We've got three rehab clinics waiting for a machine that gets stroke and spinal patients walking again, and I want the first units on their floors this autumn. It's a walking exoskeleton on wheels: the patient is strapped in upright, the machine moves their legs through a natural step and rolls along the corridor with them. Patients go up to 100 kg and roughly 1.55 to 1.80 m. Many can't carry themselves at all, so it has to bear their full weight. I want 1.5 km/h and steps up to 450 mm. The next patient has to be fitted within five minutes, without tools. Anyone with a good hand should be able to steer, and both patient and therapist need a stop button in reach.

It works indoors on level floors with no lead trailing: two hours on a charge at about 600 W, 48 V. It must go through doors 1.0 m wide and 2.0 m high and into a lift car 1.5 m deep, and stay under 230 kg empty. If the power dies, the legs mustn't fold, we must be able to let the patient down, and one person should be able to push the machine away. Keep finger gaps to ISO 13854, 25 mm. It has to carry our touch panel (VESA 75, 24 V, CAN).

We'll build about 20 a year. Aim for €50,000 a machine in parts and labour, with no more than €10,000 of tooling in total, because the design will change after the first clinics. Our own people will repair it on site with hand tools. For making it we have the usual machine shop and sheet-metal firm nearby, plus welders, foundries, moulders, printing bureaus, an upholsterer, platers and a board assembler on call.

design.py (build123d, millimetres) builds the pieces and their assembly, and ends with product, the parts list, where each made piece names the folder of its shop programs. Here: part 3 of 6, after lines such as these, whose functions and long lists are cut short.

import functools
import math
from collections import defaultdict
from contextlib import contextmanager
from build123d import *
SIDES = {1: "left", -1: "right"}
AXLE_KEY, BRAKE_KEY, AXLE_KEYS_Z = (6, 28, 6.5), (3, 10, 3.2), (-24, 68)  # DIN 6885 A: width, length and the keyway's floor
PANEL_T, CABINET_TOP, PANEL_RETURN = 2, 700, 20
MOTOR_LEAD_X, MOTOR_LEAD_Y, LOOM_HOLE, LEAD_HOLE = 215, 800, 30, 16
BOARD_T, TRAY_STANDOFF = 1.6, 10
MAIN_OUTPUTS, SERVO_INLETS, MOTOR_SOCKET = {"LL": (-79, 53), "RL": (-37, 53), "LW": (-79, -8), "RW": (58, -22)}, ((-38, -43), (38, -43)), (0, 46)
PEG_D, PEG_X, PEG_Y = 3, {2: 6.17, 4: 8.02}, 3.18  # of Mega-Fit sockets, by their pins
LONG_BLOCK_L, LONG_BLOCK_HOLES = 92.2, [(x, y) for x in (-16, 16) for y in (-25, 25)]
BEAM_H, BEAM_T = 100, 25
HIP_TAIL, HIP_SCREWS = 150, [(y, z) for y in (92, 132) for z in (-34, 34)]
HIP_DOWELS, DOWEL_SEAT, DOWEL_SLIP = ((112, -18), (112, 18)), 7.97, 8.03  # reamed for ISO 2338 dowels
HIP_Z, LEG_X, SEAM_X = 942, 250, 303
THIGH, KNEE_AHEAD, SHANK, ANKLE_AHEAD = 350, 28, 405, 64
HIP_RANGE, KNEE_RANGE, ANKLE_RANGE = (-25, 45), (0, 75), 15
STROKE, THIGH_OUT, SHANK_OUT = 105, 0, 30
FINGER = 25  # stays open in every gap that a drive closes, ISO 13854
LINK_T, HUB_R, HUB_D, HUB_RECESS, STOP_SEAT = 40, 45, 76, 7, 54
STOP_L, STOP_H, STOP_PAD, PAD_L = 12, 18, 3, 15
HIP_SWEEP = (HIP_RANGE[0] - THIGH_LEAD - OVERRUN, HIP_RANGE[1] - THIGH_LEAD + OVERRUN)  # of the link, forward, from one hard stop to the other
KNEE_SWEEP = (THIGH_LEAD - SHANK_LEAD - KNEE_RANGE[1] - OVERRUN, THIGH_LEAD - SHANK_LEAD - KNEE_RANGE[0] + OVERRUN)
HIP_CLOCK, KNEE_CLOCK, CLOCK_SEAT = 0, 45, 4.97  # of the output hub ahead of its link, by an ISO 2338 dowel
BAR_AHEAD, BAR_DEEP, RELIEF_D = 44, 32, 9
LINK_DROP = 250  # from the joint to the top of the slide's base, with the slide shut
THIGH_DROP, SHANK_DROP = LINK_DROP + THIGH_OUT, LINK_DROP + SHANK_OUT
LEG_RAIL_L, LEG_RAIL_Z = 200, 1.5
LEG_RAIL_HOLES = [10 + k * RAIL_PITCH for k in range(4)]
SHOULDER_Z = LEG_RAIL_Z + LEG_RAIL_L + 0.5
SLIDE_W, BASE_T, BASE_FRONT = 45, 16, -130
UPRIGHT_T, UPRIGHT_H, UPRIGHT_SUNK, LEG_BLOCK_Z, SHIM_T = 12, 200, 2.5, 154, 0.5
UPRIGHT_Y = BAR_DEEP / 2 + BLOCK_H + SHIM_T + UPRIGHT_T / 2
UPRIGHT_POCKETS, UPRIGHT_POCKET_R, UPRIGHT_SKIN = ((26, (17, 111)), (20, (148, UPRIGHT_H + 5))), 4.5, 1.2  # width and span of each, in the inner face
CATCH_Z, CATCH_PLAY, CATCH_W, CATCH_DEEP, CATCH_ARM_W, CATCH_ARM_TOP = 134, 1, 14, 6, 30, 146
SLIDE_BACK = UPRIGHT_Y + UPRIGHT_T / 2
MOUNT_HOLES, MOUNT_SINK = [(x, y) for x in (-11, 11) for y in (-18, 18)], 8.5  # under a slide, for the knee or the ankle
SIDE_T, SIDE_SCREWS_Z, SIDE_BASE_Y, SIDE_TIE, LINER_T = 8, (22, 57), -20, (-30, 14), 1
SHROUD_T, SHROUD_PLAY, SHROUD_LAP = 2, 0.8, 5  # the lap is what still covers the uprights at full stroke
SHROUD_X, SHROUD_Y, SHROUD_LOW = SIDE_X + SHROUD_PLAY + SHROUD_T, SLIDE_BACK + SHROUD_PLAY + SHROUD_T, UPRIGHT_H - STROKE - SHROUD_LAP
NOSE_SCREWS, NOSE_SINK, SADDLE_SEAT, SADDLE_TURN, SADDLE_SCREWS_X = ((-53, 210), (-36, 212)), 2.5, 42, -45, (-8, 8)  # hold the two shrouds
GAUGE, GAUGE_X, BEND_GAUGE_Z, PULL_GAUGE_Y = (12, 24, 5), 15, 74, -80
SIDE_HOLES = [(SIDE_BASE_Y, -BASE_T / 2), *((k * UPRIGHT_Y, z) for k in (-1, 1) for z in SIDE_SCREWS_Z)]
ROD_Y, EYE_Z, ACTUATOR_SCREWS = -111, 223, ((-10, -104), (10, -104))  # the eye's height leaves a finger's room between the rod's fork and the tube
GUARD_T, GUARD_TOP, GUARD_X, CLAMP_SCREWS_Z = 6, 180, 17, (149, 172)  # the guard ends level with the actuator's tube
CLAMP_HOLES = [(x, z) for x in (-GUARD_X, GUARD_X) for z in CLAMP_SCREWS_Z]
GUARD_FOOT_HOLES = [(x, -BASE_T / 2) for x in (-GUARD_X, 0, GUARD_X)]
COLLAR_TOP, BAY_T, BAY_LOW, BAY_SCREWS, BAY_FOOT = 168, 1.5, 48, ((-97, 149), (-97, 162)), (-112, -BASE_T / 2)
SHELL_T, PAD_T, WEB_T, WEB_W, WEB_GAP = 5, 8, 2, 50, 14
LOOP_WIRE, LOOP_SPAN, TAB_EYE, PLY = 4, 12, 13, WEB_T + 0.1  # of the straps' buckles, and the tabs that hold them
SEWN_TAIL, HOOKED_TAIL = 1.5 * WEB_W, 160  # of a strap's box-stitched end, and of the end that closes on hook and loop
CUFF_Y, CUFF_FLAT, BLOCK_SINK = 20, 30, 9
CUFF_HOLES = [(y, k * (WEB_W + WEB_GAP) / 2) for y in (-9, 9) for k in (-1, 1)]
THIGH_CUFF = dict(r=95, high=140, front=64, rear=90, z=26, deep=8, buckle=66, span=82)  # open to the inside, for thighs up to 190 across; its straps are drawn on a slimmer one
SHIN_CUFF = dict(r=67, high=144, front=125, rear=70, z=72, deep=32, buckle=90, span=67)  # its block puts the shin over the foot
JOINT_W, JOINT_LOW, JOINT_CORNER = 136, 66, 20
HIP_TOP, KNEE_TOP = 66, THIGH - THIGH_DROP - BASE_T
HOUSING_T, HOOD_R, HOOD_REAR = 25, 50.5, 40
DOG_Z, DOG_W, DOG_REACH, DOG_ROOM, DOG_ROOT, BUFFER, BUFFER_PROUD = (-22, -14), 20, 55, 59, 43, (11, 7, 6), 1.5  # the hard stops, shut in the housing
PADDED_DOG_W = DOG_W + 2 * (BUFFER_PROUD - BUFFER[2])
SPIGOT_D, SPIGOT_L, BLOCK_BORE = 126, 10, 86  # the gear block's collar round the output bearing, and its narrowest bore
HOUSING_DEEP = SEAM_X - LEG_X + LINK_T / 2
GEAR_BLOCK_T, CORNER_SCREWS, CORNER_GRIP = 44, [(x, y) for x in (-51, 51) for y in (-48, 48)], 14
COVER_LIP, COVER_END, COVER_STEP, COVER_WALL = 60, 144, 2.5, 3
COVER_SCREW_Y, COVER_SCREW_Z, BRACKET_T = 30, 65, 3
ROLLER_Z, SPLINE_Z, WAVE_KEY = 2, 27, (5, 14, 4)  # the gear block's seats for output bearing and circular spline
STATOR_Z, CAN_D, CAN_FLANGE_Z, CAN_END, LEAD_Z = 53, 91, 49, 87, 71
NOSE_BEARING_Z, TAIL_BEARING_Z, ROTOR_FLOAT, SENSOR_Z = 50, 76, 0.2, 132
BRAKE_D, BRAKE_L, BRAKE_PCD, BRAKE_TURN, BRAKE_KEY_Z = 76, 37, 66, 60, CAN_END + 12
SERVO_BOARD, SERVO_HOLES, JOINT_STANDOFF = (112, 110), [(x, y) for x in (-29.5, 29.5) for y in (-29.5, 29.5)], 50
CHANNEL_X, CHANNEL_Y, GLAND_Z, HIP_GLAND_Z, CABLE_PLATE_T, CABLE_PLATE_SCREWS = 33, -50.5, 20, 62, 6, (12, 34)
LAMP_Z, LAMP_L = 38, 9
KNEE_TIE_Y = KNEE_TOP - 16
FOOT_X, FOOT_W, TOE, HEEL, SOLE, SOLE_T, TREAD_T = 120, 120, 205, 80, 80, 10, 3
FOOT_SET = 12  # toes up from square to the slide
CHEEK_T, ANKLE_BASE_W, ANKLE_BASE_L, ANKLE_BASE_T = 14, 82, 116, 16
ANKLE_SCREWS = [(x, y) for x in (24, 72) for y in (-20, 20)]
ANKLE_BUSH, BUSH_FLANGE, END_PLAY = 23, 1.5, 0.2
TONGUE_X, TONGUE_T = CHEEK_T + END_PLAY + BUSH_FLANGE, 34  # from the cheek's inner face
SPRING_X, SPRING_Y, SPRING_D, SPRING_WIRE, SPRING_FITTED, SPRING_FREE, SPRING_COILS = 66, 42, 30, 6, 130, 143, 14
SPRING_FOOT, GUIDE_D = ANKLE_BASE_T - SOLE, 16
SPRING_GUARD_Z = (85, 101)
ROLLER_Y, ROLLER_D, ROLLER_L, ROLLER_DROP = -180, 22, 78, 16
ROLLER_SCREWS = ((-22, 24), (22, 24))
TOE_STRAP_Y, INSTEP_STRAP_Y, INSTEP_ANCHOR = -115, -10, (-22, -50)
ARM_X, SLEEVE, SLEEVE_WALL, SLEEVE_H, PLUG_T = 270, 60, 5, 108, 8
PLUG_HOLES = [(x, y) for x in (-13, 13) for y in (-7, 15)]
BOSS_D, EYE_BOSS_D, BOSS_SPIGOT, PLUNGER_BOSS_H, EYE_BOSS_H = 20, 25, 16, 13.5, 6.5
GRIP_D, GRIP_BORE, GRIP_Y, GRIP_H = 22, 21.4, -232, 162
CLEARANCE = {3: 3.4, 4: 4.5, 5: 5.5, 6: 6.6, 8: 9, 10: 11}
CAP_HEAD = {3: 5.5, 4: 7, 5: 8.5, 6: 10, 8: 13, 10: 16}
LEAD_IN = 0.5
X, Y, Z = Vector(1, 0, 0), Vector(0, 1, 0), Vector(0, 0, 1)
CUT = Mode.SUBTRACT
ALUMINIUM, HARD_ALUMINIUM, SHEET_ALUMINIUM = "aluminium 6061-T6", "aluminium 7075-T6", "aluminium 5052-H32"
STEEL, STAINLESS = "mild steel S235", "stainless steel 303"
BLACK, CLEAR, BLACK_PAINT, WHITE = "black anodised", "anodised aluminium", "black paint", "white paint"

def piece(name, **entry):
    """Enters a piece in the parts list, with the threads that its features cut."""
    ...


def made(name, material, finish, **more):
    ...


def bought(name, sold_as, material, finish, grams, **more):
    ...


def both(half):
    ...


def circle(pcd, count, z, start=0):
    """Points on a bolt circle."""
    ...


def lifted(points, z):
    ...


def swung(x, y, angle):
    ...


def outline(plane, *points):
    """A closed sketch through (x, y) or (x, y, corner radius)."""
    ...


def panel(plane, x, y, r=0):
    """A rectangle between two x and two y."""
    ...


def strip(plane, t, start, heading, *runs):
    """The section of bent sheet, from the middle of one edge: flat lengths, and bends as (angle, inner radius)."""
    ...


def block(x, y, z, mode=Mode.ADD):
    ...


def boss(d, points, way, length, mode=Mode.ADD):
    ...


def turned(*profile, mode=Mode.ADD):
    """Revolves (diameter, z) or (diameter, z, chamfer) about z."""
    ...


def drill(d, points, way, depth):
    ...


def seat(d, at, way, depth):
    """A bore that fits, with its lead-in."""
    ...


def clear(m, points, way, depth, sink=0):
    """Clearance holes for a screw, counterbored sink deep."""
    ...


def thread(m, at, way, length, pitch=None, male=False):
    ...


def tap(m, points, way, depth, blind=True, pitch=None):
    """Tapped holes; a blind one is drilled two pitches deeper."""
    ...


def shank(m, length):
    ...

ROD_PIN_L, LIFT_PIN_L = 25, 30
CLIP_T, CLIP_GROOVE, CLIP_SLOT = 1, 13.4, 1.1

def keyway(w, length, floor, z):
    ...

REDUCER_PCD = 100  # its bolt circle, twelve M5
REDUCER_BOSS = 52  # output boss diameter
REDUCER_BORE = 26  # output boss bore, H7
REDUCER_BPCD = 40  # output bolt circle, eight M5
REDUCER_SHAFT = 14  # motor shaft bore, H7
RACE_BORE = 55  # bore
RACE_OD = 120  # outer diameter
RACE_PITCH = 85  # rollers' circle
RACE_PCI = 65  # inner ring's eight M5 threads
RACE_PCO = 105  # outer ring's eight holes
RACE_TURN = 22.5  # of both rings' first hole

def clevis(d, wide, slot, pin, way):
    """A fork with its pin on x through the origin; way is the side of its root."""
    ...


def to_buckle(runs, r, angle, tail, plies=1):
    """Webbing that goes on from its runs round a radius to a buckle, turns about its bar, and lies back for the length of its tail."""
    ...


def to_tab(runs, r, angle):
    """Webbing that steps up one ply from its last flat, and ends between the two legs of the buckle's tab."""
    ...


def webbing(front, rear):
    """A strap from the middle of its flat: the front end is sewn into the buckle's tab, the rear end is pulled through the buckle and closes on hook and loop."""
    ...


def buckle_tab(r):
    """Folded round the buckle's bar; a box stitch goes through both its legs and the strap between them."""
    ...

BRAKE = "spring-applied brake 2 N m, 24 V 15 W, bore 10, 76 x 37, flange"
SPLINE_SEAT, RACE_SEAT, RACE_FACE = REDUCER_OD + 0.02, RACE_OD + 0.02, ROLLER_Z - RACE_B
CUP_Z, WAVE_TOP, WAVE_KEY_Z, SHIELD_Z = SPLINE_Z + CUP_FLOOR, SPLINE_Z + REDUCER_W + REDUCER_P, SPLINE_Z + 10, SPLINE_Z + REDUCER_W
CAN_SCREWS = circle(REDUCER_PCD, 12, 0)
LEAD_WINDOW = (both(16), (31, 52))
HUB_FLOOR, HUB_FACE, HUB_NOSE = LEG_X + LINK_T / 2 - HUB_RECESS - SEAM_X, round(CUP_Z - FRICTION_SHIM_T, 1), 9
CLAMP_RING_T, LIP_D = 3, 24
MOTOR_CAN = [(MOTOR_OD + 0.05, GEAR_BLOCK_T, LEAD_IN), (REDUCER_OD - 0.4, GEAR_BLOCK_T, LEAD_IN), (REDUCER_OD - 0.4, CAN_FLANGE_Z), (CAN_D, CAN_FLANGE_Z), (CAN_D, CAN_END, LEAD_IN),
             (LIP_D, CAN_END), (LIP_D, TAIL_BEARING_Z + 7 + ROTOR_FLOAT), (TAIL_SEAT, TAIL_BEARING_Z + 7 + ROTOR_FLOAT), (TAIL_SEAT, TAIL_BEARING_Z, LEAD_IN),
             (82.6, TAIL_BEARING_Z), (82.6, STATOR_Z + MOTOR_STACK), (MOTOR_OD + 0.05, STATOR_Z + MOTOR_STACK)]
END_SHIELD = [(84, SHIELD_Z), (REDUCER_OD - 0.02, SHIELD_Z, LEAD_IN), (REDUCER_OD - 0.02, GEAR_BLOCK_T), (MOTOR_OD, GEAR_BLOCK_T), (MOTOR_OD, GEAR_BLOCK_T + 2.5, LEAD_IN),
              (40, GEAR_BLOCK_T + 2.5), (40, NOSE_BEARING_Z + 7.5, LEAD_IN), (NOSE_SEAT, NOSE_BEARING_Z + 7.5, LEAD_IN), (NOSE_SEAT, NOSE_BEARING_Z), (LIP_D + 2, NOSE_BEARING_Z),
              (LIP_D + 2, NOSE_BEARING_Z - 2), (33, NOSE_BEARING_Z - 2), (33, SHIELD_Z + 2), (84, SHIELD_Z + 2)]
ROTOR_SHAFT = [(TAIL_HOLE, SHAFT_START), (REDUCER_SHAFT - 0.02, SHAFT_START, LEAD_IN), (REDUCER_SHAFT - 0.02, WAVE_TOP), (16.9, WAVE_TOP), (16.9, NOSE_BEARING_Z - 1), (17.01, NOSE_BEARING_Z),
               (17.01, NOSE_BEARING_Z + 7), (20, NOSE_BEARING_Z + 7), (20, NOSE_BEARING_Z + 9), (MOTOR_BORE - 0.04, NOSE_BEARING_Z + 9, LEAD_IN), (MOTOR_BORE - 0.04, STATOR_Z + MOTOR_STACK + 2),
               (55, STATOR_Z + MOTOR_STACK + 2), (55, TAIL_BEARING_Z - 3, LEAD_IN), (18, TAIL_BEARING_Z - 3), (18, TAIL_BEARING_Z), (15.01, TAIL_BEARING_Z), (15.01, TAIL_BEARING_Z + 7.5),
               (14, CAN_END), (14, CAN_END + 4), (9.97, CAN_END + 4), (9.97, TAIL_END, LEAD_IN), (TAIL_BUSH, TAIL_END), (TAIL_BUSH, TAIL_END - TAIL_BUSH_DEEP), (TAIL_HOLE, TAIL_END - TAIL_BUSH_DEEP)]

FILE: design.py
OUTPUT_HUB = [(0, RACE_FACE - 2), (48, RACE_FACE - 2), (48, HUB_FLOOR), (HUB_D - 0.04, HUB_FLOOR, LEAD_IN), (HUB_D - 0.04, DOG_Z[0]), (2 * DOG_REACH, DOG_Z[0]), (2 * DOG_REACH, DOG_Z[1]),
              (HUB_D, DOG_Z[1]), (HUB_D, RACE_FACE), (RACE_BORE - 0.03, RACE_FACE),
              (RACE_BORE - 0.03, HUB_FACE, LEAD_IN), (REDUCER_BORE - 0.02, HUB_FACE), (REDUCER_BORE - 0.02, HUB_NOSE, LEAD_IN), (0, HUB_NOSE)]
SENSOR_ROD_D, SENSOR_ROD_THREAD, MAGNET_D, MAGNET_T = 4, 10, 6, 2.5
SENSOR_ROD_L = SENSOR_Z - HUB_NOSE + SENSOR_ROD_THREAD
MAGNET_CUP = [(SENSOR_ROD_D + 0.1, -8), (9, -8, 0.3), (9, MAGNET_T, 0.3), (MAGNET_D + 0.1, MAGNET_T), (MAGNET_D + 0.1, 0), (SENSOR_ROD_D + 0.1, 0)]


def octagon(z, top, inset=0):
    """The outline that housing, gear block and cover share."""
    x, high, low, c = JOINT_W / 2 - inset, top - inset, inset - JOINT_LOW, JOINT_CORNER - 0.6 * inset
    half = [(x - c, low), (x, low + c), (x, high - c), (x - c, high)]
    return outline(Plane.XY.offset(z), *[(a, b, 4) for a, b in half], *[(-a, b, 4) for a, b in half[::-1]])


def joint_housing(s, top, sweep, clock):
    """A plate round the output bearing, with a hood over the link's hub. The hard stops are the ends of two closed pockets, in which the output hub's dogs swing;
    at both of them a finger still has room under the hood."""
    edge = [swung(-s * reach, FINGER, -s * sweep[1]) for reach in (30, 120)]
    extrude(octagon(0, top), amount=-HOUSING_DEEP)
    extrude(outline(Plane.XY.offset(-HOUSING_T), *edge, (-s * 120, -80), (s * 120, -80), (s * 120, HOOD_REAR), (s * 20, HOOD_REAR)), amount=-HOUSING_DEEP, mode=CUT)
    drill(2 * HOOD_R, [(0, 0, -HOUSING_T)], -Z, HOUSING_DEEP)
    drill(HUB_D + 4, [(0, 0, 0)], -Z, HOUSING_T)
    drill(RACE_OD + 1, [(0, 0, 0)], -Z, 1 - RACE_FACE)
    seat(SPIGOT_D + 0.1, (0, 0, 0), -Z, SPIGOT_L + 0.5)
    ends = list(zip(both(DOG_W / 2), sorted(-s * (swing + clock) for swing in sweep)))
    with BuildSketch(mode=Mode.PRIVATE) as pocket:
        Circle(DOG_ROOM)
        add(outline(Plane.XY, swung(20, *ends[0]), swung(120, *ends[0]), swung(120, *ends[1]), swung(20, *ends[1])), mode=Mode.INTERSECT)
        fillet([pocket.vertices().sort_by_distance((*swung(DOG_ROOM, *end), 0))[0] for end in ends], 4.2)
    with BuildSketch(mode=Mode.PRIVATE) as room:
        Circle(DOG_ROOT)
        with PolarLocations(0, 2):
            add(pocket.sketch)
    extrude(room.sketch, amount=DOG_Z[0] - 0.5, mode=CUT)


def hip_housing(s):
    with BuildPart() as housing:
        joint_housing(s, HIP_TOP, HIP_SWEEP, HIP_CLOCK)
        block((-s * SLEEVE / 2, -s * JOINT_W), (0, HIP_TOP), (-HOUSING_T, -HOUSING_DEEP), CUT)
        extrude(outline(Plane.XY, (s * 63.8, -BEAM_H / 2), (s * HIP_TAIL, -BEAM_H / 2, 8), (s * HIP_TAIL, BEAM_H / 2, 8), (s * 63.8, BEAM_H / 2)), amount=-HOUSING_T)
        fillet([e for e in housing.edges().filter_by(Axis.Z) if abs(abs(e.center().Y) - BEAM_H / 2) < 0.01 and 60 < s * e.center().X < 70], 12)
        tap(6, CORNER_SCREWS, -Z, 14)
        clear(8, [(s * x, y) for x, y in HIP_SCREWS], -Z, HOUSING_T, 9)
        drill(DOWEL_SLIP, [(s * x, y) for x, y in HIP_DOWELS], -Z, HOUSING_T)
        tap(6, [(s * y, HIP_TOP, ARM_X + x - SEAM_X) for x, y in PLUG_HOLES], -Y, 13.6)
    return housing.part


@made("Left hip housing", ALUMINIUM, BLACK)
def make_left_hip_housing():
    return hip_housing(1)


@made("Right hip housing", ALUMINIUM, BLACK)
def make_right_hip_housing():
    return hip_housing(-1)


def knee_housing(s):
    with BuildPart() as housing:
        joint_housing(s, KNEE_TOP, KNEE_SWEEP, KNEE_CLOCK)
        tap(6, CORNER_SCREWS, -Z, 14)
        tap(8, [(y, KNEE_TOP, LEG_X + x - SEAM_X) for x, y in MOUNT_HOLES], -Y, 15)
    return housing.part


@made("Left knee housing", ALUMINIUM, BLACK)
def make_left_knee_housing():
    return knee_housing(1)


@made("Right knee housing", ALUMINIUM, BLACK)
def make_right_knee_housing():
    return knee_housing(-1)


def gear_block(top, ties=()):
    """Its two seats alone centre the flexspline in the circular spline: they and their shoulders run true within 0.02."""
    with BuildPart() as case:
        extrude(octagon(0, top), amount=GEAR_BLOCK_T)
        boss(SPIGOT_D, [(0, 0, 0)], -Z, SPIGOT_L)
        drill(BLOCK_BORE, [(0, 0, 0)], Z, GEAR_BLOCK_T)
        drill(RACE_PITCH + 7, [(0, 0, 0)], Z, ROLLER_Z + 1)
        seat(RACE_SEAT, (0, 0, -SPIGOT_L), Z, SPIGOT_L + ROLLER_Z)  # 120 H7 for the output bearing
        seat(SPLINE_SEAT, (0, 0, GEAR_BLOCK_T), -Z, GEAR_BLOCK_T - SPLINE_Z)  # 110 H7 for the circular spline
        for x in both(CHANNEL_X):  # cable ways
            extrude(panel(Plane.XY.offset(GEAR_BLOCK_T), (x - 11, x + 11), (-JOINT_LOW - 10, CHANNEL_Y), 6.5), amount=-36, mode=CUT)
        tap(5, circle(RACE_PCO, 8, ROLLER_Z, RACE_TURN), Z, 12)
        tap(5, lifted(CAN_SCREWS, SPLINE_Z), -Z, 14.5)
        if ties:
            tap(4, lifted(ties, GEAR_BLOCK_T), -Z, 9)
        clear(6, [(x, y, GEAR_BLOCK_T) for x, y in CORNER_SCREWS], -Z, GEAR_BLOCK_T, GEAR_BLOCK_T - CORNER_GRIP)
        tap(4, [(0, -JOINT_LOW, z) for z in CABLE_PLATE_SCREWS], Y, 7.2)
    return case.part


@made("Hip gear block", ALUMINIUM, CLEAR)
def make_hip_gear_block():
    return gear_block(HIP_TOP)


@made("Knee gear block", ALUMINIUM, CLEAR)
def make_knee_gear_block():
    return gear_block(KNEE_TOP, [(0, KNEE_TIE_Y)])


def joint_cover(top, notch_x, notch_y, notch_z):
    with BuildPart(mode=Mode.PRIVATE) as room:
        extrude(octagon(GEAR_BLOCK_T, top, COVER_STEP + COVER_WALL), amount=COVER_END - COVER_WALL - GEAR_BLOCK_T)
        chamfer(room.edges().group_by(Axis.Z)[-1], 2)
    with BuildPart() as cover:
        extrude(octagon(GEAR_BLOCK_T, top), amount=COVER_LIP - GEAR_BLOCK_T)
        chamfer(cover.edges().group_by(Axis.Z)[-1], 2)
        extrude(octagon(GEAR_BLOCK_T, top, COVER_STEP), amount=COVER_END - GEAR_BLOCK_T)
        fillet(cover.edges().group_by(Axis.Z)[-1], 3.5)
        add(room.part, mode=CUT)
        block(notch_x, notch_y, (GEAR_BLOCK_T, notch_z), CUT)
        clear(3, [(-JOINT_W / 2, y, COVER_SCREW_Z) for y in both(COVER_SCREW_Y)], X, JOINT_W)
    return cover.part


@made("Hip cover", "PA12", WHITE)
def make_hip_cover():
    return joint_cover(HIP_TOP, both(CHANNEL_X + 11), (-JOINT_LOW, -55), HIP_GLAND_Z + 11)


@made("Knee cover", "PA12", WHITE)
def make_knee_cover():
    return joint_cover(KNEE_TOP, both(6), (70, KNEE_TOP), 62)


@made("Cover bracket", "stainless steel 304", "stainless steel")
def make_cover_bracket():
    wall = JOINT_W / 2 - COVER_STEP - COVER_WALL
    with BuildPart() as bracket:
        extrude(strip(Plane.XZ, BRACKET_T, (36, CAN_FLANGE_Z + BRACKET_T / 2), 0, wall - 36 - 2 * BRACKET_T, (90, BRACKET_T), 17), amount=36, both=True)
        drill(CAN_D + 0.6, [(0, 0, CAN_FLANGE_Z)], Z, BRACKET_T)
        with BuildSketch(Plane.XY.offset(CAN_FLANGE_Z)):  # open slots for three of the can's screws
            with PolarLocations(REDUCER_PCD / 2 - 5, 12):
                SlotCenterToCenter(10, CLEARANCE[5])
        extrude(amount=BRACKET_T, mode=CUT)
        tap(3, [(wall, y, COVER_SCREW_Z) for y in both(COVER_SCREW_Y)], -X, BRACKET_T, blind=False)
    return bracket.part


def cable_plate(length):
    extrude(panel(Plane.XZ, both(47), (4, length), 4), amount=CABLE_PLATE_T)
    clear(4, [(0, 0, z) for z in CABLE_PLATE_SCREWS], -Y, CABLE_PLATE_T)


@made("Hip cable plate", SHEET_ALUMINIUM, BLACK)
def make_hip_cable_plate():
    with BuildPart() as plate:
        cable_plate(HIP_GLAND_Z + 16)
        drill(LEAD_HOLE, [(x, 0, GLAND_Z) for x in both(CHANNEL_X)], -Y, CABLE_PLATE_T)
        tap(16, [(CHANNEL_X, 0, HIP_GLAND_Z)], -Y, CABLE_PLATE_T, blind=False, pitch=1.5)
        tap(6, [(-CHANNEL_X, 0, LAMP_Z)], -Y, CABLE_PLATE_T, blind=False)
    return plate.part


@bought("Pilot lamp", "miniature panel indicator M6, LED, 24 V DC, red, with leads", "PC", "red plastic", 1.5)
def make_pilot_lamp():
    with BuildPart() as lamp:
        turned((0, 5), (5, 5, 1.5), (5, 1.5), (8, 1.5), (8, 0), *shank(6, LAMP_L))
        thread(6, (0, 0, 0), -Z, LAMP_L, male=True)
    return lamp.part


@made("Knee cable plate", SHEET_ALUMINIUM, CLEAR)
def make_knee_cable_plate():
    with BuildPart() as plate:
        cable_plate(GEAR_BLOCK_T - 0.5)
        tap(16, [(x, 0, GLAND_Z) for x in both(CHANNEL_X)], -Y, CABLE_PLATE_T, blind=False, pitch=1.5)
    return plate.part


@made("Motor can", ALUMINIUM, "aluminium")
def make_motor_can():
    with BuildPart() as can:
        turned(*MOTOR_CAN)
        clear(5, [p + Z * GEAR_BLOCK_T for p in CAN_SCREWS], Z, CAN_FLANGE_Z - GEAR_BLOCK_T)
        tap(4, circle(BRAKE_PCD, 3, CAN_END, BRAKE_TURN), -Z, CAN_END - TAIL_BEARING_Z, blind=False)
        tap(3, lifted(SERVO_HOLES, CAN_END), -Z, 6.8)
        extrude(panel(Plane.XY.offset(LEAD_Z), *LEAD_WINDOW, 4.5), amount=CAN_END, mode=CUT)  # window for the leads
    return can.part


@made("End shield", ALUMINIUM, "aluminium")
def make_end_shield():
    """Carries the rotor's sealed nose bearing, and keeps the reducer's grease out of the motor"""
    with BuildPart() as shield:
        turned(*END_SHIELD)
        clear(5, lifted(CAN_SCREWS, SHIELD_Z), Z, GEAR_BLOCK_T - SHIELD_Z)
    return shield.part


@made("Rotor shaft", HARD_ALUMINIUM, "aluminium")
def make_rotor_shaft():
    with BuildPart() as shaft:
        turned(*ROTOR_SHAFT)
        turned((CLIP_GROOVE, SPLINE_Z - CLIP_SLOT), (REDUCER_SHAFT, SPLINE_Z - CLIP_SLOT), (REDUCER_SHAFT, SPLINE_Z), (CLIP_GROOVE, SPLINE_Z), mode=CUT)  # DIN 471 groove
        keyway(*WAVE_KEY, WAVE_KEY_Z)
        keyway(*BRAKE_KEY, BRAKE_KEY_Z)
    return shaft.part

@made("Output hub", HARD_ALUMINIUM, BLACK)
def make_output_hub():
    with BuildPart() as hub:
        turned(*OUTPUT_HUB)
        with BuildSketch(mode=Mode.PRIVATE) as dogs:  # the narrow one carries the buffers and meets first, the wide one bears the drive's peak
            Circle(HUB_D / 2 + 1)
            add(panel(Plane.XY, (0, DOG_ROOM), both(DOG_W / 2)))
            add(panel(Plane.XY, (-DOG_ROOM, 0), both(PADDED_DOG_W / 2)))
            fillet(dogs.vertices().sort_by_distance((0, 0, 0))[:4], 3.2)
        with BuildSketch(Plane.XY.offset(DOG_Z[0])):
            Circle(DOG_REACH + 1)
            add(dogs.sketch, mode=CUT)
        extrude(amount=DOG_Z[1] - DOG_Z[0], mode=CUT)
        drill(CLOCK_SEAT, [(-RACE_PCI / 2, 0, RACE_FACE)], -Z, RACE_FACE - HUB_FLOOR)
        clear(5, circle(RACE_PCI, 8, RACE_FACE, RACE_TURN), -Z, RACE_FACE - HUB_FLOOR)
        tap(5, circle(REDUCER_BPCD, 8, HUB_FACE), -Z, 12)
        tap(SENSOR_ROD_D, [(0, 0, HUB_NOSE)], -Z, SENSOR_ROD_THREAD + 2)
    return hub.part


@made("Stop buffer", "rubber", "black rubber")
def make_stop_buffer():
    with BuildPart() as buffer:
        extrude(panel(Plane.XY, both(BUFFER[0] / 2), both(BUFFER[1] / 2), 1), amount=BUFFER[2])
    return buffer.part


@made("Clamp ring", "stainless steel 304", "stainless steel")
def make_clamp_ring():
    """Spreads the screws' load over the flexspline's boss"""
    with BuildPart() as washer:
        turned((REDUCER_BORE, 0), (REDUCER_BOSS, 0), (REDUCER_BOSS, CLAMP_RING_T), (REDUCER_BORE, CLAMP_RING_T))
        clear(5, circle(REDUCER_BPCD, 8, 0), Z, CLAMP_RING_T)
    return washer.part


@made("Sensor rod", "stainless steel 304", "stainless steel")
def make_sensor_rod():
    """Brings the link's angle through the hollow shaft to the absolute sensor"""
    with BuildPart() as rod:
        boss(SENSOR_ROD_D, [(0, 0, 0)], Z, SENSOR_ROD_L)
        thread(SENSOR_ROD_D, (0, 0, 0), Z, SENSOR_ROD_THREAD, male=True)
    return rod.part


@made("Magnet cup", ALUMINIUM, "aluminium")
def make_magnet_cup():
    """Centres the magnet on the rod, and passes through the brake's hub"""
    with BuildPart() as cup:
        turned(*MAGNET_CUP)
    return cup.part


@piece("Sensor magnet", bought="MAGNET 6x2.5")
def make_sensor_magnet():
    with BuildPart() as magnet:
        boss(MAGNET_D, [(0, 0, 0)], Z, MAGNET_T)  # magnetised across
    return magnet.part


@bought("Brake body", BRAKE, STEEL, "zinc steel", 764)
def make_brake_body():
    with BuildPart() as body:
        turned((19, 0), (BRAKE_D, 0), (BRAKE_D, 5), (19, 5))
        turned((19, 10.6), (BRAKE_D, 10.6), (BRAKE_D, BRAKE_L, 0.8), (19, BRAKE_L))
        boss(7, circle(BRAKE_PCD, 3, 5, BRAKE_TURN), Z, 6)
        drill(4.3, circle(BRAKE_PCD, 3, 0, BRAKE_TURN), Z, BRAKE_L)
    return body.part


@bought("Brake disc", BRAKE, "steel hub, aluminium disc with linings", "black", 53)
def make_brake_disc():
    with BuildPart() as disc:
        turned((10, 5.1), (57, 5.1), (57, 10.5), (18, 10.5), (18, 19), (10, 19))
        block((0, 6.4), both(1.51), (5, 19), CUT)
    return disc.part


SERVO_OUTLINE = [(s * x, s * y) for s in SIDES for x, y in (
    (SERVO_BOARD[0] / 2 - 9, -SERVO_BOARD[1] / 2), (SERVO_BOARD[0] / 2, 9 - SERVO_BOARD[1] / 2), (SERVO_BOARD[0] / 2, SERVO_BOARD[1] / 2 - 9), (SERVO_BOARD[0] / 2 - 9, SERVO_BOARD[1] / 2))]


@made("Servo board", "FR4", "green plastic")
def make_servo_board():
    with BuildPart() as board:
        extrude(outline(Plane.XY, *SERVO_OUTLINE), amount=BOARD_T)
        drill(3.2, SERVO_HOLES, Z, BOARD_T)
        drill(PEG_D, [(x + dx, y - PEG_Y) for x, y in SERVO_INLETS for dx in both(PEG_X[2])], Z, BOARD_T)
        drill(PEG_D, [Vector(MOTOR_SOCKET) + Vector(dx, PEG_Y) for dx in both(PEG_X[4])], Z, BOARD_T)
    return board.part


# ======================================================================== Thigh and shank

NOSE_ROOT, NOSE_LOW = SHROUD_Y + 1.7, EYE_Z - 10
SADDLE_FOOT = (SADDLE_SEAT * math.sqrt(2) + SHOULDER_Z - LINK_DROP, SHOULDER_Z - LINK_DROP)
SADDLE_WAY = Y.rotate(Axis.X, SADDLE_TURN)


def link(clock):
    """Hub, a nose for the actuator's rod, and a bar that carries two rails."""
    face, front, back = LINK_T / 2, -BAR_AHEAD - BAR_DEEP / 2, -BAR_AHEAD + BAR_DEEP / 2
    eye_y, root = ROD_Y - BAR_AHEAD, -NOSE_ROOT - BAR_AHEAD
    eye_z, low, end, top = (z - LINK_DROP for z in (EYE_Z, NOSE_LOW, LEG_RAIL_Z, SHOULDER_Z))
    groove = (CATCH_Z - STROKE - CAP_HEAD[8] / 2 - CATCH_PLAY, CATCH_ARM_TOP + FINGER + CATCH_W / 2)
    with BuildPart() as arm:
        with BuildSketch(Plane.YZ):
            Circle(HUB_R)
            add(outline(Plane.XY, swung(HUB_R, 0, 145), (-STOP_SEAT, 0), (-STOP_SEAT, -STOP_H - 5, 4.2), (eye_y + 30, eye_z + 10), (eye_y - 10, eye_z + 10, 9), (eye_y - 10, low, 9),
                        (eye_y + 20, low, 9), (root, top), (front, top), (front, end), (back, end), (back, top), SADDLE_FOOT, swung(SADDLE_SEAT, 0, SADDLE_TURN)))
            add(outline(Plane.XY, *[swung(x, y, SADDLE_TURN) for x, y in ((SADDLE_SEAT, -20), (50, -20), (50, 20), (SADDLE_SEAT, 20))]), mode=CUT)  # the rear shroud's seat
        extrude(amount=face, both=True)
        drill(RELIEF_D, [(face, y, top - 2.5) for y in (front - 1, back + 1)], -X, LINK_T)  # corner reliefs at the rails' ends
        for s in SIDES:
            seat(HUB_D, (s * face, 0, 0), X * -s, HUB_RECESS)
            block((s * 6, s * face), (eye_y - 12, eye_y + 18), (eye_z - 12, eye_z + 12), CUT)
            with BuildSketch(Plane.YZ.offset(s * face)):  # a screw head on each side plate runs here, and catches the slide if the actuator fails
                with Locations((-BAR_AHEAD, sum(groove) / 2 - LINK_DROP)):
                    SlotOverall(groove[1] - groove[0], CATCH_W, rotation=90)
            extrude(amount=-s * CATCH_DEEP, mode=CUT)
            tap(4, [(s * face, y - BAR_AHEAD, z - LINK_DROP) for y, z in NOSE_SCREWS], X * -s, 10)
        clear(5, [(face, p.X, p.Y) for p in circle(RACE_PCI, 8, 0, RACE_TURN) + circle(RACE_PCI, 1, 0, 180 - clock)], -X, LINK_T)
        drill(36, [(face, 0, 0)], -X, LINK_T)
        drill(8.1, [(face, eye_y, eye_z)], -X, LINK_T)
        tap(8, [(0, -STOP_SEAT, -STOP_H / 2)], Y, 12.5)
        tap(5, [(0, front, end + z) for z in LEG_RAIL_HOLES], Y, 12.5)
        tap(5, [(0, back, end + z) for z in LEG_RAIL_HOLES], -Y, 12.5)
        tap(4, [X * x + SADDLE_WAY * SADDLE_SEAT for x in SADDLE_SCREWS_X], -SADDLE_WAY, 10.5)
    return arm.part


@made("Thigh link", HARD_ALUMINIUM, BLACK)
def make_thigh_link():
    return link(HIP_CLOCK)


@made("Shank link", HARD_ALUMINIUM, BLACK)
def make_shank_link():
    return link(KNEE_CLOCK)


def shroud(k, top):
    """A channel that hangs from the link round one upright and its carriage, so that the gap over them stays covered through the whole stroke."""
    edge, wall = k * (CATCH_ARM_W / 2 + 1), k * SHROUD_Y
    extrude(outline(Plane.XY.offset(SHROUD_LOW), (-SHROUD_X, edge), (-SHROUD_X, wall, SHROUD_T), (SHROUD_X, wall, SHROUD_T), (SHROUD_X, edge)), amount=top - SHROUD_LOW)
    block(both(SHROUD_X - SHROUD_T), (0, wall - k * SHROUD_T), (SHROUD_LOW, SHOULDER_Z), CUT)


@made("Front shroud", "PA12", "black plastic")
def make_front_shroud():
    with BuildPart() as cover:
        shroud(-1, SHOULDER_Z + 15)
        block(both(LINK_T / 2 + 0.05), both(SHROUD_Y), (SHOULDER_Z - 0.5, LINK_DROP), CUT)
        for s in SIDES:
            clear(4, [(s * SHROUD_X, y, z) for y, z in NOSE_SCREWS], X * -s, SHROUD_X, NOSE_SINK)
    return cover.part


@made("Rear shroud", "PA12", "black plastic")
def make_rear_shroud():
    hub, back = Vector(0, BAR_AHEAD, LINK_DROP), SHROUD_Y - BAR_AHEAD
    tip = [swung(x, y, SADDLE_TURN) for x, y in ((HUB_R, 5), (SADDLE_SEAT + 1, 13), (SADDLE_SEAT, 13))]
    with BuildPart() as cover:
        shroud(1, SHOULDER_Z)
        extrude(outline(Plane(hub, x_dir=Y, z_dir=X), SADDLE_FOOT, (back, SADDLE_FOOT[1]), (back, back - HUB_R * math.sqrt(2)), *tip), amount=SHROUD_X - SHROUD_T, both=True)
        clear(4, [hub + X * x + SADDLE_WAY * HUB_R for x in SADDLE_SCREWS_X], -SADDLE_WAY, HUB_R - SADDLE_SEAT)
    return cover.part


@made("Stop block", HARD_ALUMINIUM, BLACK)
def make_stop_block():
    """A gauge block laid between it and the hood sets the joint's zero."""
    with BuildPart() as stop:
        block(both(LINK_T / 2 - 2), (-STOP_L, 0), both(STOP_H / 2))
        clear(8, [(0, -STOP_L, 0)], Y, STOP_L, 6.5)
    return stop.part


@made("Stop pad", "rubber", "black rubber")
def make_stop_pad():
    with BuildPart() as pad:
        extrude(panel(Plane.XY, both(LINK_T / 2 - 3), both(PAD_L / 2), 1), amount=STOP_PAD)
    return pad.part


UPRIGHT_BOLTS = [(x, y, -BASE_T) for x in both(12) for y in both(UPRIGHT_Y)]
KNEE_Y, ANKLE_Y = BAR_AHEAD - KNEE_AHEAD, BAR_AHEAD - ANKLE_AHEAD


@made("Slide base", HARD_ALUMINIUM, BLACK)
def make_slide_base():
    with BuildPart() as base:
        block(both(SLIDE_W / 2), (BASE_FRONT, SLIDE_BACK + 2), (-BASE_T, 0))
        clear(8, sorted({(x, y + at, 0) for x, y in MOUNT_HOLES for at in (KNEE_Y, ANKLE_Y)}), -Z, BASE_T, MOUNT_SINK)
        for k in SIDES:  # the uprights stand square against the inner walls of these grooves
            block(both(SLIDE_W), (k * (UPRIGHT_Y - UPRIGHT_T / 2), k * (SLIDE_BACK + 2)), (-UPRIGHT_SUNK, 0), CUT)
        clear(6, UPRIGHT_BOLTS, Z, BASE_T, 7)
        clear(5, [(x, y, -BASE_T) for x, y in ACTUATOR_SCREWS], Z, BASE_T, 6)
        tap(5, [(x, BASE_FRONT, z) for x, z in GUARD_FOOT_HOLES], Y, 9)
        for s in SIDES:
            tap(5, [(s * SLIDE_W / 2, SIDE_BASE_Y, -BASE_T / 2)], X * -s, 12.5)
            tap(4, [(s * SLIDE_W / 2, *BAY_FOOT)], X * -s, 8)
    return base.part


@made("Slide upright", "alloy steel 42CrMo4", "blackened steel")
def make_slide_upright():
    """Of plate sold tempered to 30 HRC. It stays solid round the carriage's lower screws, where each stride bends it most."""
    with BuildPart() as upright:
        block(both(SLIDE_W / 2), both(UPRIGHT_T / 2), (-UPRIGHT_SUNK, UPRIGHT_H))
        for width, span in UPRIGHT_POCKETS:
            extrude(panel(Plane.XZ.offset(UPRIGHT_T / 2), both(width / 2), span, UPRIGHT_POCKET_R), amount=UPRIGHT_SKIN - UPRIGHT_T, mode=CUT)
        clear(5, [(x, UPRIGHT_T / 2, LEG_BLOCK_Z + z) for x, z in LONG_BLOCK_HOLES], -Y, UPRIGHT_T, 5.5)
        tap(6, [(x, 0, -UPRIGHT_SUNK) for x in both(12)], Z, 15)
        for s in SIDES:
            tap(5, [(s * SLIDE_W / 2, 0, z) for z in SIDE_SCREWS_Z], X * -s, 10, blind=False)
    return upright.part


@made("Carriage shim", "stainless steel 304", "stainless steel")
def make_carriage_shim():
    """Cut from stock of 0.3 to 0.7, to the gap that is measured at assembly"""
    with BuildPart() as shim:
        extrude(panel(Plane.XZ, both(22), both(31), 2), amount=SHIM_T / 2, both=True)
        drill(6, [(x, -SHIM_T, z) for x, z in LONG_BLOCK_HOLES], Y, 2 * SHIM_T)
    return shim.part


@made("Slide liner", HARD_ALUMINIUM, BLACK)
def make_slide_liner():
    """Closes the slide's side under the shrouds, and bends with the uprights that it is bonded to"""
    y, notch, blend, low = SLIDE_BACK, CATCH_ARM_W / 2, 50, 1 - BASE_T
    with BuildPart() as sheet:
        extrude(outline(Plane.YZ, (-y, low, 4), (y, low, 4), (y, UPRIGHT_H, 1), (notch, UPRIGHT_H, 1), (notch, CATCH_ARM_TOP, blend), (0, CATCH_Z - 17, 8),
                        (-notch, CATCH_ARM_TOP, blend), (-notch, UPRIGHT_H, 1), (-y, UPRIGHT_H, 1)), amount=LINER_T / 2, both=True)
        clear(5, [(LINER_T / 2, y, z) for y, z in SIDE_HOLES], -X, LINER_T)
    return sheet.part


@made("Slide side plate", ALUMINIUM, BLACK)
def make_slide_side_plate():
    half = [(SLIDE_BACK, 1 - BASE_T, 4), (SLIDE_BACK, SHROUD_LOW - FINGER, 4), (CATCH_ARM_W / 2, SHROUD_LOW - FINGER, 6), (CATCH_ARM_W / 2, CATCH_ARM_TOP, 8)]
    with BuildPart() as plate:
        extrude(outline(Plane.YZ, *half, *[(-y, z, r) for y, z, r in half[::-1]]), amount=SIDE_T / 2, both=True)
        clear(5, [(SIDE_T / 2, y, z) for y, z in SIDE_HOLES], -X, SIDE_T)
        tap(6, [(SIDE_T / 2, CUFF_Y + y, THIGH_CUFF["z"] + z) for y, z in CUFF_HOLES], -X, SIDE_T, blind=False)
        tap(8, [(SIDE_T / 2, 0, CATCH_Z)], -X, SIDE_T, blind=False)
        tap(4, [(SIDE_T / 2, *SIDE_TIE)], -X, SIDE_T, blind=False)
    return plate.part


@bought("Strain sensor", "bonded strain gauge bridge with potted amplifier, 3000 microstrain each way, 3.3 V ratiometric, with leads", "epoxy", "black plastic", 4)
def make_strain_sensor():
    """Two on each slide: one on the front upright reads the limb's bending moment, one under the base the force along it"""
    with BuildPart() as sensor:
        extrude(panel(Plane.XY, both(GAUGE[0] / 2), both(GAUGE[1] / 2), 2), amount=GAUGE[2])
    return sensor.part


@made("Actuator cover", SHEET_ALUMINIUM, BLACK)
def make_actuator_cover():
    front, rear, leg = BASE_FRONT + 0.5, -SHROUD_Y - 1, BAY_FOOT[0] + 7
    with BuildPart() as sheet:
        extrude(outline(Plane.YZ, (front, 1 - BASE_T, 1), (leg, 1 - BASE_T, 3), (leg, BAY_LOW, 8), (rear, BAY_LOW, 3), (rear, COLLAR_TOP, 3), (front, COLLAR_TOP, 1)), amount=BAY_T / 2, both=True)
        clear(4, [(BAY_T / 2, y, z) for y, z in (*BAY_SCREWS, BAY_FOOT)], -X, BAY_T)
    return sheet.part


@made("Guard", ALUMINIUM, BLACK)
def make_guard():
    with BuildPart() as guard:
        extrude(panel(Plane.XZ, both(SLIDE_W / 2 + 1.5), (-BASE_T, GUARD_TOP), 2), amount=GUARD_T)
        clear(5, [(x, 0, z) for x, z in CLAMP_HOLES + GUARD_FOOT_HOLES], -Y, GUARD_T)
    return guard.part


@made("Actuator collar", ALUMINIUM, BLACK)
def make_actuator_collar():
    low, high, front = CLAMP_SCREWS_Z[0] - 6, CLAMP_SCREWS_Z[1] + 5, BASE_FRONT - ROD_Y
    with BuildPart() as collar:
        extrude(outline(Plane.XY.offset(low), (-SLIDE_W / 2, front), (SLIDE_W / 2, front), (SLIDE_W / 2, 21, 4), (-SLIDE_W / 2, 21, 4)), amount=high - low)
        drill(30.3, [(0, 0, high)], -Z, high - low)
        block(both(SLIDE_W), (front + 11, 30), (COLLAR_TOP, high), CUT)  # a finger's room under the link's nose
        seat(30.3, (0, 0, low), Z, COLLAR_TOP - low)
        for s in SIDES:
            tap(4, [(s * SLIDE_W / 2, y - ROD_Y, z) for y, z in BAY_SCREWS], X * -s, 8)
        tap(5, [(x, front, z) for x, z in CLAMP_HOLES], Y, 8)
    return collar.part


ACTUATOR = f"compact electric linear actuator 24 V 1.5 A, 3500 N push and pull, 2.5 mm/s, stroke {STROKE}, rod eye 43 above the tube when shut, self-locking, safety nut, potentiometer, end switches"
ACTUATOR_MOTOR_Y = 33


@bought("Length actuator", ACTUATOR, "aluminium", BLACK_PAINT, 620)
def make_length_actuator():
    with BuildPart() as case:
        extrude(panel(Plane.XY, both(19), (-17, 50), 8), amount=36)
        boss(30, [(0, 0, 36)], Z, 144)
        boss(32, [(0, ACTUATOR_MOTOR_Y, 36)], Z, 78)
        drill(18.2, [(0, 0, 40)], Z, 145)
        tap(5, [(x, y - ROD_Y) for x, y in ACTUATOR_SCREWS], Z, 12, blind=False)
    return case.part


@bought("Length rod", ACTUATOR, "stainless steel 304", "chrome", 180)
def make_length_rod():
    with BuildPart() as rod:
        clevis(29, ROD_PIN_L - 0.2, 12.4, 8, -1)
        boss(18, [(0, 0, -18)], -Z, EYE_Z - 60)
    return rod.part


# ======================================================================== Cuffs: the leg lies at -x

CUFF_SCREWS = [(0, y, z) for y, z in CUFF_HOLES]
STRAPS_Z = both((WEB_W + WEB_GAP) / 2)
SHIN_BLOCK_SCREWS = [(0, y, z + THIGH_CUFF["z"] - SHIN_CUFF["z"]) for y, z in CUFF_HOLES]


def cuff_block(cuff, low):
    """Backs the shell over its height, and clamps both straps to it."""
    extrude(panel(Plane.YZ, both(CUFF_FLAT / 2 + 2), (low, 62), 4), amount=cuff["deep"])
    for z in STRAPS_Z:
        block((0, WEB_T), both(CUFF_FLAT), (z - WEB_W / 2 - 0.5, z + WEB_W / 2 + 0.5), CUT)


@made("Cuff block", ALUMINIUM, BLACK)
def make_cuff_block():
    with BuildPart() as spacer:
        cuff_block(THIGH_CUFF, -62)
        clear(6, CUFF_SCREWS, X, THIGH_CUFF["deep"])
    return spacer.part


@made("Shin block", ALUMINIUM, BLACK)
def make_shin_block():
    with BuildPart() as spacer:
        cuff_block(SHIN_CUFF, -87)
        clear(6, SHIN_BLOCK_SCREWS, X, SHIN_CUFF["deep"], BLOCK_SINK)
        tap(6, [(WEB_T, y, z) for y, z in CUFF_HOLES], X, 15)
    return spacer.part


def cuff_layer(cuff, depth, t, margin, hole):
    """One layer of a cuff, depth inside the shell's outer face and margin larger than the shell."""
    r, more = cuff["r"] - depth - t, round(math.degrees(margin / cuff["r"]))
    front, rear = cuff["front"] + more, cuff["rear"] + more
    x, y = swung(r + t / 2, 0, -front)
    with BuildPart() as layer:
        extrude(strip(Plane.XY, t, (x - cuff["r"], y - CUFF_FLAT / 2), 90 - front, (front, r), CUFF_FLAT, (rear, r)), amount=cuff["high"] / 2 + margin, both=True)
        fillet([e for e in layer.edges().filter_by(GeomType.LINE) if abs(e.length - t) < 0.01], 6 if margin else 12)
        drill(hole, CUFF_SCREWS, -X, depth + t)
    return layer.part


def cuff_strap(cuff):
    """It lies on the shell, and between the shell's two edges on the limb."""
    r, span, buckle = cuff["r"], cuff["span"], cuff["buckle"]
    x, y = swung(r - span, 0, buckle)
    behind = [CUFF_FLAT / 2, *([(90, r), (90, span - x)] if span < r else [(180, r)]), CUFF_FLAT + r - span + x + y]
    with BuildPart() as strap:
        webbing(to_tab([CUFF_FLAT / 2], r, buckle), to_buckle(behind, span, 180 - buckle, HOOKED_TAIL))
        clear(6, [(0, y, 0) for y, z in CUFF_HOLES if z > 0], X, WEB_T)
    return strap.part


@made("Thigh shell", SHEET_ALUMINIUM, "#596064 paint")
def make_thigh_shell():
    return cuff_layer(THIGH_CUFF, 0, SHELL_T, 0, CLEARANCE[6])


@made("Shin shell", SHEET_ALUMINIUM, "#596064 paint")
def make_shin_shell():
    return cuff_layer(SHIN_CUFF, 0, SHELL_T, 0, CLEARANCE[6])


@made("Thigh pad", "foam", "black foam")
def make_thigh_pad():
    return cuff_layer(THIGH_CUFF, SHELL_T, PAD_T, 5, 11.5)


@made("Shin pad", "foam", "black foam")
def make_shin_pad():
    return cuff_layer(SHIN_CUFF, SHELL_T, PAD_T, 5, 11.5)


@made("Thigh strap", "fabric", "black fabric")
def make_thigh_strap():
    return cuff_strap(THIGH_CUFF)


@made("Shin strap", "fabric", "black fabric")
def make_shin_strap():
    return cuff_strap(SHIN_CUFF)


@made("Thigh tab", "fabric", "black fabric")
def make_thigh_tab():
    return buckle_tab(THIGH_CUFF["r"])


@made("Shin tab", "fabric", "black fabric")
def make_shin_tab():
    return buckle_tab(SHIN_CUFF["r"])


@bought("Strap buckle", "welded loop buckle for 50 mm webbing, wire 4, 2 kN", "steel", BLACK_PAINT, 13)
def make_strap_buckle():
    with BuildPart() as buckle:
        with BuildSketch(Plane.YZ, mode=Mode.PRIVATE) as frame:
            RectangleRounded(LOOP_SPAN, WEB_W + 8, 3.5)
        with BuildSketch():
            with Locations((0, LOOP_SPAN / 2)):
                Circle(LOOP_WIRE / 2 - 0.02)
        sweep(path=frame.sketch.wire())
    return buckle.part


# ======================================================================== Ankle and foot

CHEEK_X = FOOT_X + FOOT_W / 2
ANKLE_END = TONGUE_X + TONGUE_T + BUSH_FLANGE + END_PLAY
PIN_HEAD, PIN_SEAT, PIN_JOURNAL, PIN_SPIGOT = 4, 20.04, 19.97, 15.98  # pressed into the bracket, 20 f7 in the bushes, 16 g6 in the outer cheek
PIN_END = ANKLE_END + CHEEK_T - 0.5
ANKLE_PIN = [(0, 0), (28, 0, LEAD_IN), (28, PIN_HEAD), (PIN_SEAT, PIN_HEAD), (PIN_SEAT, CHEEK_T - 0.5), (PIN_JOURNAL, CHEEK_T), (PIN_JOURNAL, ANKLE_END, 0.3), (PIN_SPIGOT, ANKLE_END),
             (PIN_SPIGOT, PIN_END, LEAD_IN), (0, PIN_END)]
CHEEK_SCREWS, CHEEK_SINK = [(ANKLE_END + CHEEK_T / 2, y) for y in both(10)], 7
SPRING_GUIDE = [(0, -7), (7.95, -7, LEAD_IN), (7.95, 0), (GUIDE_D, 0), (GUIDE_D, 12), (7, 45), (0, 45)]  # tapered, for the spring bows as the foot tilts
SPRING_HEAD = SPRING_FOOT + SPRING_FITTED
YOKE_FRONT = swung(-ANKLE_BASE_L / 2, SPRING_HEAD, -FOOT_SET)[0]


def ankle_yoke(s):
    """Hangs under the shank's slide. The tongue's two lower faces meet the ankle's stop pads."""
    top, inner = SHANK - SHANK_DROP - BASE_T, CHEEK_X + TONGUE_X - LEG_X
    level = lambda y, z, r=0: (*swung(y, z, -FOOT_SET), r)
    stop = lambda k, reach, r=0: (*swung(k * reach, SPRING_FOOT + STOP_PAD, k * ANKLE_RANGE - FOOT_SET), r)
    side = lambda x: Plane.YZ.offset(s * x)
    rear, front = level(ANKLE_BASE_L / 2, SPRING_HEAD), level(-ANKLE_BASE_L / 2, SPRING_HEAD)
    head = [rear, (rear[0], top, 6), (front[0], top), front]
    up = Z.rotate(Axis.X, -FOOT_SET)
    with BuildPart() as yoke:
        extrude(outline(side(inner), *head, level(-32, 30, 20), level(-32, -15, 20), stop(-1, 46, 4), stop(-1, 8), stop(1, 8), stop(1, 46, 4), level(32, -15, 20), level(32, 30, 20)),
                amount=s * TONGUE_T)
        extrude(outline(side(inner), *head), amount=s * (ANKLE_BASE_W - TONGUE_X))
        extrude(panel(side(inner), both(30), (top - 22, top)), amount=s * (SLIDE_W / 2 - inner))
        for depth, way in ((0, s), (TONGUE_T, -s)):
            seat(ANKLE_BUSH, (s * (inner + depth), 0, 0), X * way, TONGUE_T)  # 23 H7 for the bushes
        extrude(outline(side(inner), level(-20, 26, 9), level(20, 26, 9), level(40, 88, 9), level(-40, 88, 9)), amount=s * 24, mode=CUT)  # lightens it
        tap(8, [(x, y, top) for x, y in MOUNT_HOLES], -Z, 16)
        tap(5, [(s * (CHEEK_X + SPRING_X - LEG_X), YOKE_FRONT, z) for z in SPRING_GUARD_Z], Y, 9.5)
        guides = [Vector(s * (CHEEK_X + SPRING_X - LEG_X), *level(y, SPRING_HEAD)[:2]) for y in both(SPRING_Y)]
        drill(8, guides, up, 8)
    return yoke.part


@made("Left ankle yoke", ALUMINIUM, BLACK)
def make_left_ankle_yoke():
    return ankle_yoke(1)


@made("Right ankle yoke", ALUMINIUM, BLACK)
def make_right_ankle_yoke():
    return ankle_yoke(-1)


@made("Foot bracket", HARD_ALUMINIUM, BLACK)
def make_foot_bracket():
    half = ANKLE_BASE_L / 2
    with BuildPart() as bracket:
        extrude(outline(Plane.YZ, (-half, -SOLE), (half, -SOLE), (half, SPRING_FOOT), (22, 26, 20), (-22, 26, 20), (-half, SPRING_FOOT)), amount=CHEEK_T)
        block((0, ANKLE_BASE_W), both(half), (-SOLE, SPRING_FOOT))
        drill(29, [(0, 0, 0)], X, PIN_HEAD)
        seat(20, (PIN_HEAD, 0, 0), X, CHEEK_T)
        tap(5, [(0, y, INSTEP_ANCHOR[1]) for y in both(INSTEP_ANCHOR[0])], X, CHEEK_T, blind=False)
        tap(6, [(x, y, -SOLE) for x, y in ANKLE_SCREWS], Z, ANKLE_BASE_T, blind=False)
        drill(8, [(SPRING_X, y, -SOLE) for y in both(SPRING_Y)], Z, ANKLE_BASE_T)
        clear(6, lifted(CHEEK_SCREWS, -SOLE), Z, ANKLE_BASE_T, CHEEK_SINK)
    return bracket.part


@made("Ankle cheek", HARD_ALUMINIUM, BLACK)
def make_ankle_cheek():
    """Stands between the springs and makes the bracket a fork, so that the pin is borne at both ends"""
    with BuildPart() as cheek:
        extrude(outline(Plane.YZ.offset(ANKLE_END), (-18, SPRING_FOOT), (18, SPRING_FOOT), (14, 14, 12), (-14, 14, 12)), amount=CHEEK_T)
        seat(16, (ANKLE_END, 0, 0), X, CHEEK_T)
        tap(6, lifted(CHEEK_SCREWS, SPRING_FOOT), Z, 13)
    return cheek.part


@made("Spring guard", SHEET_ALUMINIUM, BLACK)
def make_spring_guard():
    with BuildPart() as guard:
        extrude(strip(Plane.YZ, PANEL_T, (-PANEL_T / 2, SPRING_GUARD_Z[1] + 5.5), -90, 32, (-22, PANEL_T), 95), amount=SPRING_D / 2, both=True)
        clear(5, [(0, 0, z) for z in SPRING_GUARD_Z], -Y, PANEL_T)
    return guard.part


@made("Ankle pin", "alloy steel 42CrMo4", "blackened steel")
def make_ankle_pin():
    with BuildPart() as pin:
        turned(*ANKLE_PIN)
        tap(8, [(0, 0, PIN_END)], -Z, 17)
    return pin.part


@made("Spring guide", ALUMINIUM, BLACK)
def make_spring_guide():
    with BuildPart() as guide:
        turned(*SPRING_GUIDE)
    return guide.part


@made("Ankle spring", "spring steel", "zinc steel")
def make_ankle_spring():
    with BuildPart() as spring:
        turned((SPRING_D - 2 * SPRING_WIRE, 0), (SPRING_D, 0), (SPRING_D, SPRING_FITTED), (SPRING_D - 2 * SPRING_WIRE, SPRING_FITTED))
    return spring.part


HEEL_R, HEEL_T, HEEL_SCREW = 40, 3, 11


def sole_outline(inset=0, wing=()):
    x = FOOT_W / 2 - inset
    return outline(Plane.XY, (-x, inset - TOE, 25), (x, inset - TOE, 25), *wing, (x, HEEL - inset, 10 if wing else HEEL_R), (-x, HEEL - inset, HEEL_R))


@made("Foot plate", HARD_ALUMINIUM, BLACK)
def make_foot_plate():
    """One plate serves both feet, turned over."""
    x, half = FOOT_W / 2, ANKLE_BASE_L / 2
    with BuildPart() as plate:
        extrude(sole_outline(), amount=SOLE_T / 2, both=True)
        extrude(outline(Plane.XY, (x - 5, -half - 20), (x, -half - 20), (x, -half, 10), (x + ANKLE_BASE_W, -half, 4), (x + ANKLE_BASE_W, HEEL - HEEL_R - 8, 4),
                        (x, HEEL - HEEL_R - 8, 7), (x, HEEL - HEEL_R), (x - 5, HEEL - HEEL_R)), amount=SOLE_T / 2, both=True)
        clear(6, [(x + a, b, SOLE_T / 2) for a, b in ANKLE_SCREWS], -Z, SOLE_T)
        tap(5, [(a, ROLLER_Y + b, SOLE_T / 2) for a, b in ROLLER_SCREWS], -Z, SOLE_T, blind=False)
        tap(5, [(-x, y, 0) for y in (TOE_STRAP_Y, INSTEP_STRAP_Y)], X, 11)
        tap(5, [(x, TOE_STRAP_Y, 0)], -X, 11)
        tap(5, [(a, HEEL, 0) for a in both(HEEL_SCREW)], -Y, 12)
    return plate.part


@made("Tread", "rubber", "#1f4a3c rubber")
def make_tread():
    with BuildPart() as tread:
        extrude(sole_outline(0.5), amount=TREAD_T)
    return tread.part


@made("Heel cup", SHEET_ALUMINIUM, BLACK)
def make_heel_cup():
    r, flat, wrap = HEEL_R + 0.5, FOOT_W - 2 * HEEL_R, 50
    x, y = swung(0, r + HEEL_T / 2, -wrap)
    with BuildPart() as cup:
        extrude(strip(Plane.XY.offset(-SOLE_T / 2 - 2), HEEL_T, (flat / 2 + x, y - r), 180 - wrap, (wrap, r), flat, (wrap, r)), amount=50)
        fillet([e for e in cup.edges().filter_by(GeomType.LINE) if abs(e.length - HEEL_T) < 0.01], 6)
        clear(5, [(a, 0, 0) for a in both(HEEL_SCREW)], Y, HEEL_T)
    return cup.part


ROLLER = "polyurethane roller 22 x 78 on a fixed shaft, tapped M5 at both ends"
ROLLER_SPAN = ROLLER_L + 4


@made("Roller bracket", STEEL, BLACK_PAINT)
def make_roller_bracket():
    t, leg = PANEL_T, ROLLER_DROP + 4
    with BuildPart() as bracket:
        extrude(strip(Plane.XZ.offset(11), t, (-ROLLER_SPAN / 2 - t / 2, -leg - 2 * t), 90, leg, (-90, t), ROLLER_SPAN - 2 * t, (-90, t), leg), amount=-44)
        clear(5, [(-ROLLER_SPAN, 0, -ROLLER_DROP)], X, 2 * ROLLER_SPAN)
        clear(5, ROLLER_SCREWS, -Z, t)
    return bracket.part


@bought("Toe roller shaft", ROLLER, "steel", "bright steel", 45)
def make_toe_roller_shaft():
    with BuildPart() as shaft:
        Cylinder(5, ROLLER_SPAN)
        for s in SIDES:
            tap(5, [Z * s * ROLLER_SPAN / 2], Z * -s, 12, blind=False)
    return shaft.part


@bought("Toe roller", ROLLER, "polyurethane", "#a8963c plastic", 35)
def make_toe_roller():
    with BuildPart() as roller:
        turned((10.1, -ROLLER_L / 2), (ROLLER_D, -ROLLER_L / 2, 1), (ROLLER_D, ROLLER_L / 2, 1), (10.1, ROLLER_L / 2))
    return roller.part


TOE_STRAP, INSTEP_STRAP = "padded ratchet toe strap", "padded ratchet instep strap"
LADDER_T, TOE_ARCH, INSTEP_ARCH, ARCH_R = 3, 78, 128, 50
INSTEP_RISE = Vector(0, *INSTEP_ANCHOR) - Vector(0, INSTEP_STRAP_Y, -SOLE - SOLE_T / 2)


def ratchet_strap(high, pad, outer, rise):
    """An arch from the plate's inner edge to its outer anchor, which stands rise higher."""
    inner, r, t = -FOOT_W / 2 - LADDER_T / 2, ARCH_R, LADDER_T
    crown = outer - inner - 2 * r - t
    x, z = swung(-r - 0.5, 0, -25)
    with BuildPart() as strap:
        extrude(strip(Plane.XZ, 9, (inner + t / 2 + r + x, high - r + z), 65, (-65, r - 4), crown, (-65, r - 4)), amount=pad / 2, both=True)
        fillet([e for e in strap.edges().filter_by(GeomType.LINE) if abs(e.length - 9) < 0.01], 14)
        extrude(strip(Plane.XZ, t, (inner, -8), 90, high - r + 8, (-90, r), crown, (-90, r), high - r - rise + 8), amount=12, both=True)
        extrude(strip(Plane.XZ, t, (inner + r - 12, high), 175, (50, r)), amount=9, both=True)  # the ladder's free end
        clear(5, [(inner - t, 0, 0), (outer - t, 0, rise)], X, 2 * t)
    return strap.part


def ratchet_lever():
    with BuildPart() as lever:
        extrude(outline(Plane.XZ, (-9, 0), (9, 0), (30, 3, 1), (30, 7, 1), (2, 14, 6), (-16, 10, 3)), amount=14, both=True)
        block((-6, 18), both(9), (4, 16), CUT)
    return lever.part


@bought("Toe strap", TOE_STRAP, "TPU", "black plastic", 70)
def make_toe_strap():
    return ratchet_strap(TOE_ARCH, 56, FOOT_W / 2 + LADDER_T / 2, 0)


@bought("Toe ratchet", TOE_STRAP, "aluminium", "aluminium", 20)
def make_toe_ratchet():
    return ratchet_lever()


@bought("Instep strap", INSTEP_STRAP, "TPU", "black plastic", 100)
def make_instep_strap():
    return ratchet_strap(INSTEP_ARCH, 66, FOOT_W / 2 - LADDER_T / 2, INSTEP_RISE.length)


@bought("Instep ratchet", INSTEP_STRAP, "aluminium", "aluminium", 20)
def make_instep_ratchet():
    return ratchet_lever()


# ======================================================================== Armrests

GRIP_CORE = [(0, 0), (GRIP_D, 0, LEAD_IN), (GRIP_D, GRIP_H - 4, 1), (0, GRIP_H - 4)]
PLUNGER = "index plunger M12x1.5, pin 6, travel 6, no rest position"
SHORT_PLUNGER = "index plunger M12x1.5, thread 12 long, pin 6, travel 6, no rest position"
ARM_STOP = "emergency stop button 16 mm, unibody, 29 mm head, twist release, 2 NC, 24 V 1 A, with leads"
JOYSTICK = "two-axis potentiometer joystick 10k, spring centred, with bellows"
POST_SCREWS_Y = both(14)

BOSS_SUNK = SLEEVE_WALL - 0.5
PLUNGER_BOSS, EYE_BOSS = ([(0, -BOSS_SUNK), (BOSS_SPIGOT - 0.1, -BOSS_SUNK, 0.3), (BOSS_SPIGOT - 0.1, 0), (d, 0), (d, high, LEAD_IN), (0, high)]
                          for d, high in ((BOSS_D, PLUNGER_BOSS_H), (EYE_BOSS_D, EYE_BOSS_H)))
EYE_RING, EYE_WIRE, HOOK_WIRE = 45, 10, 8
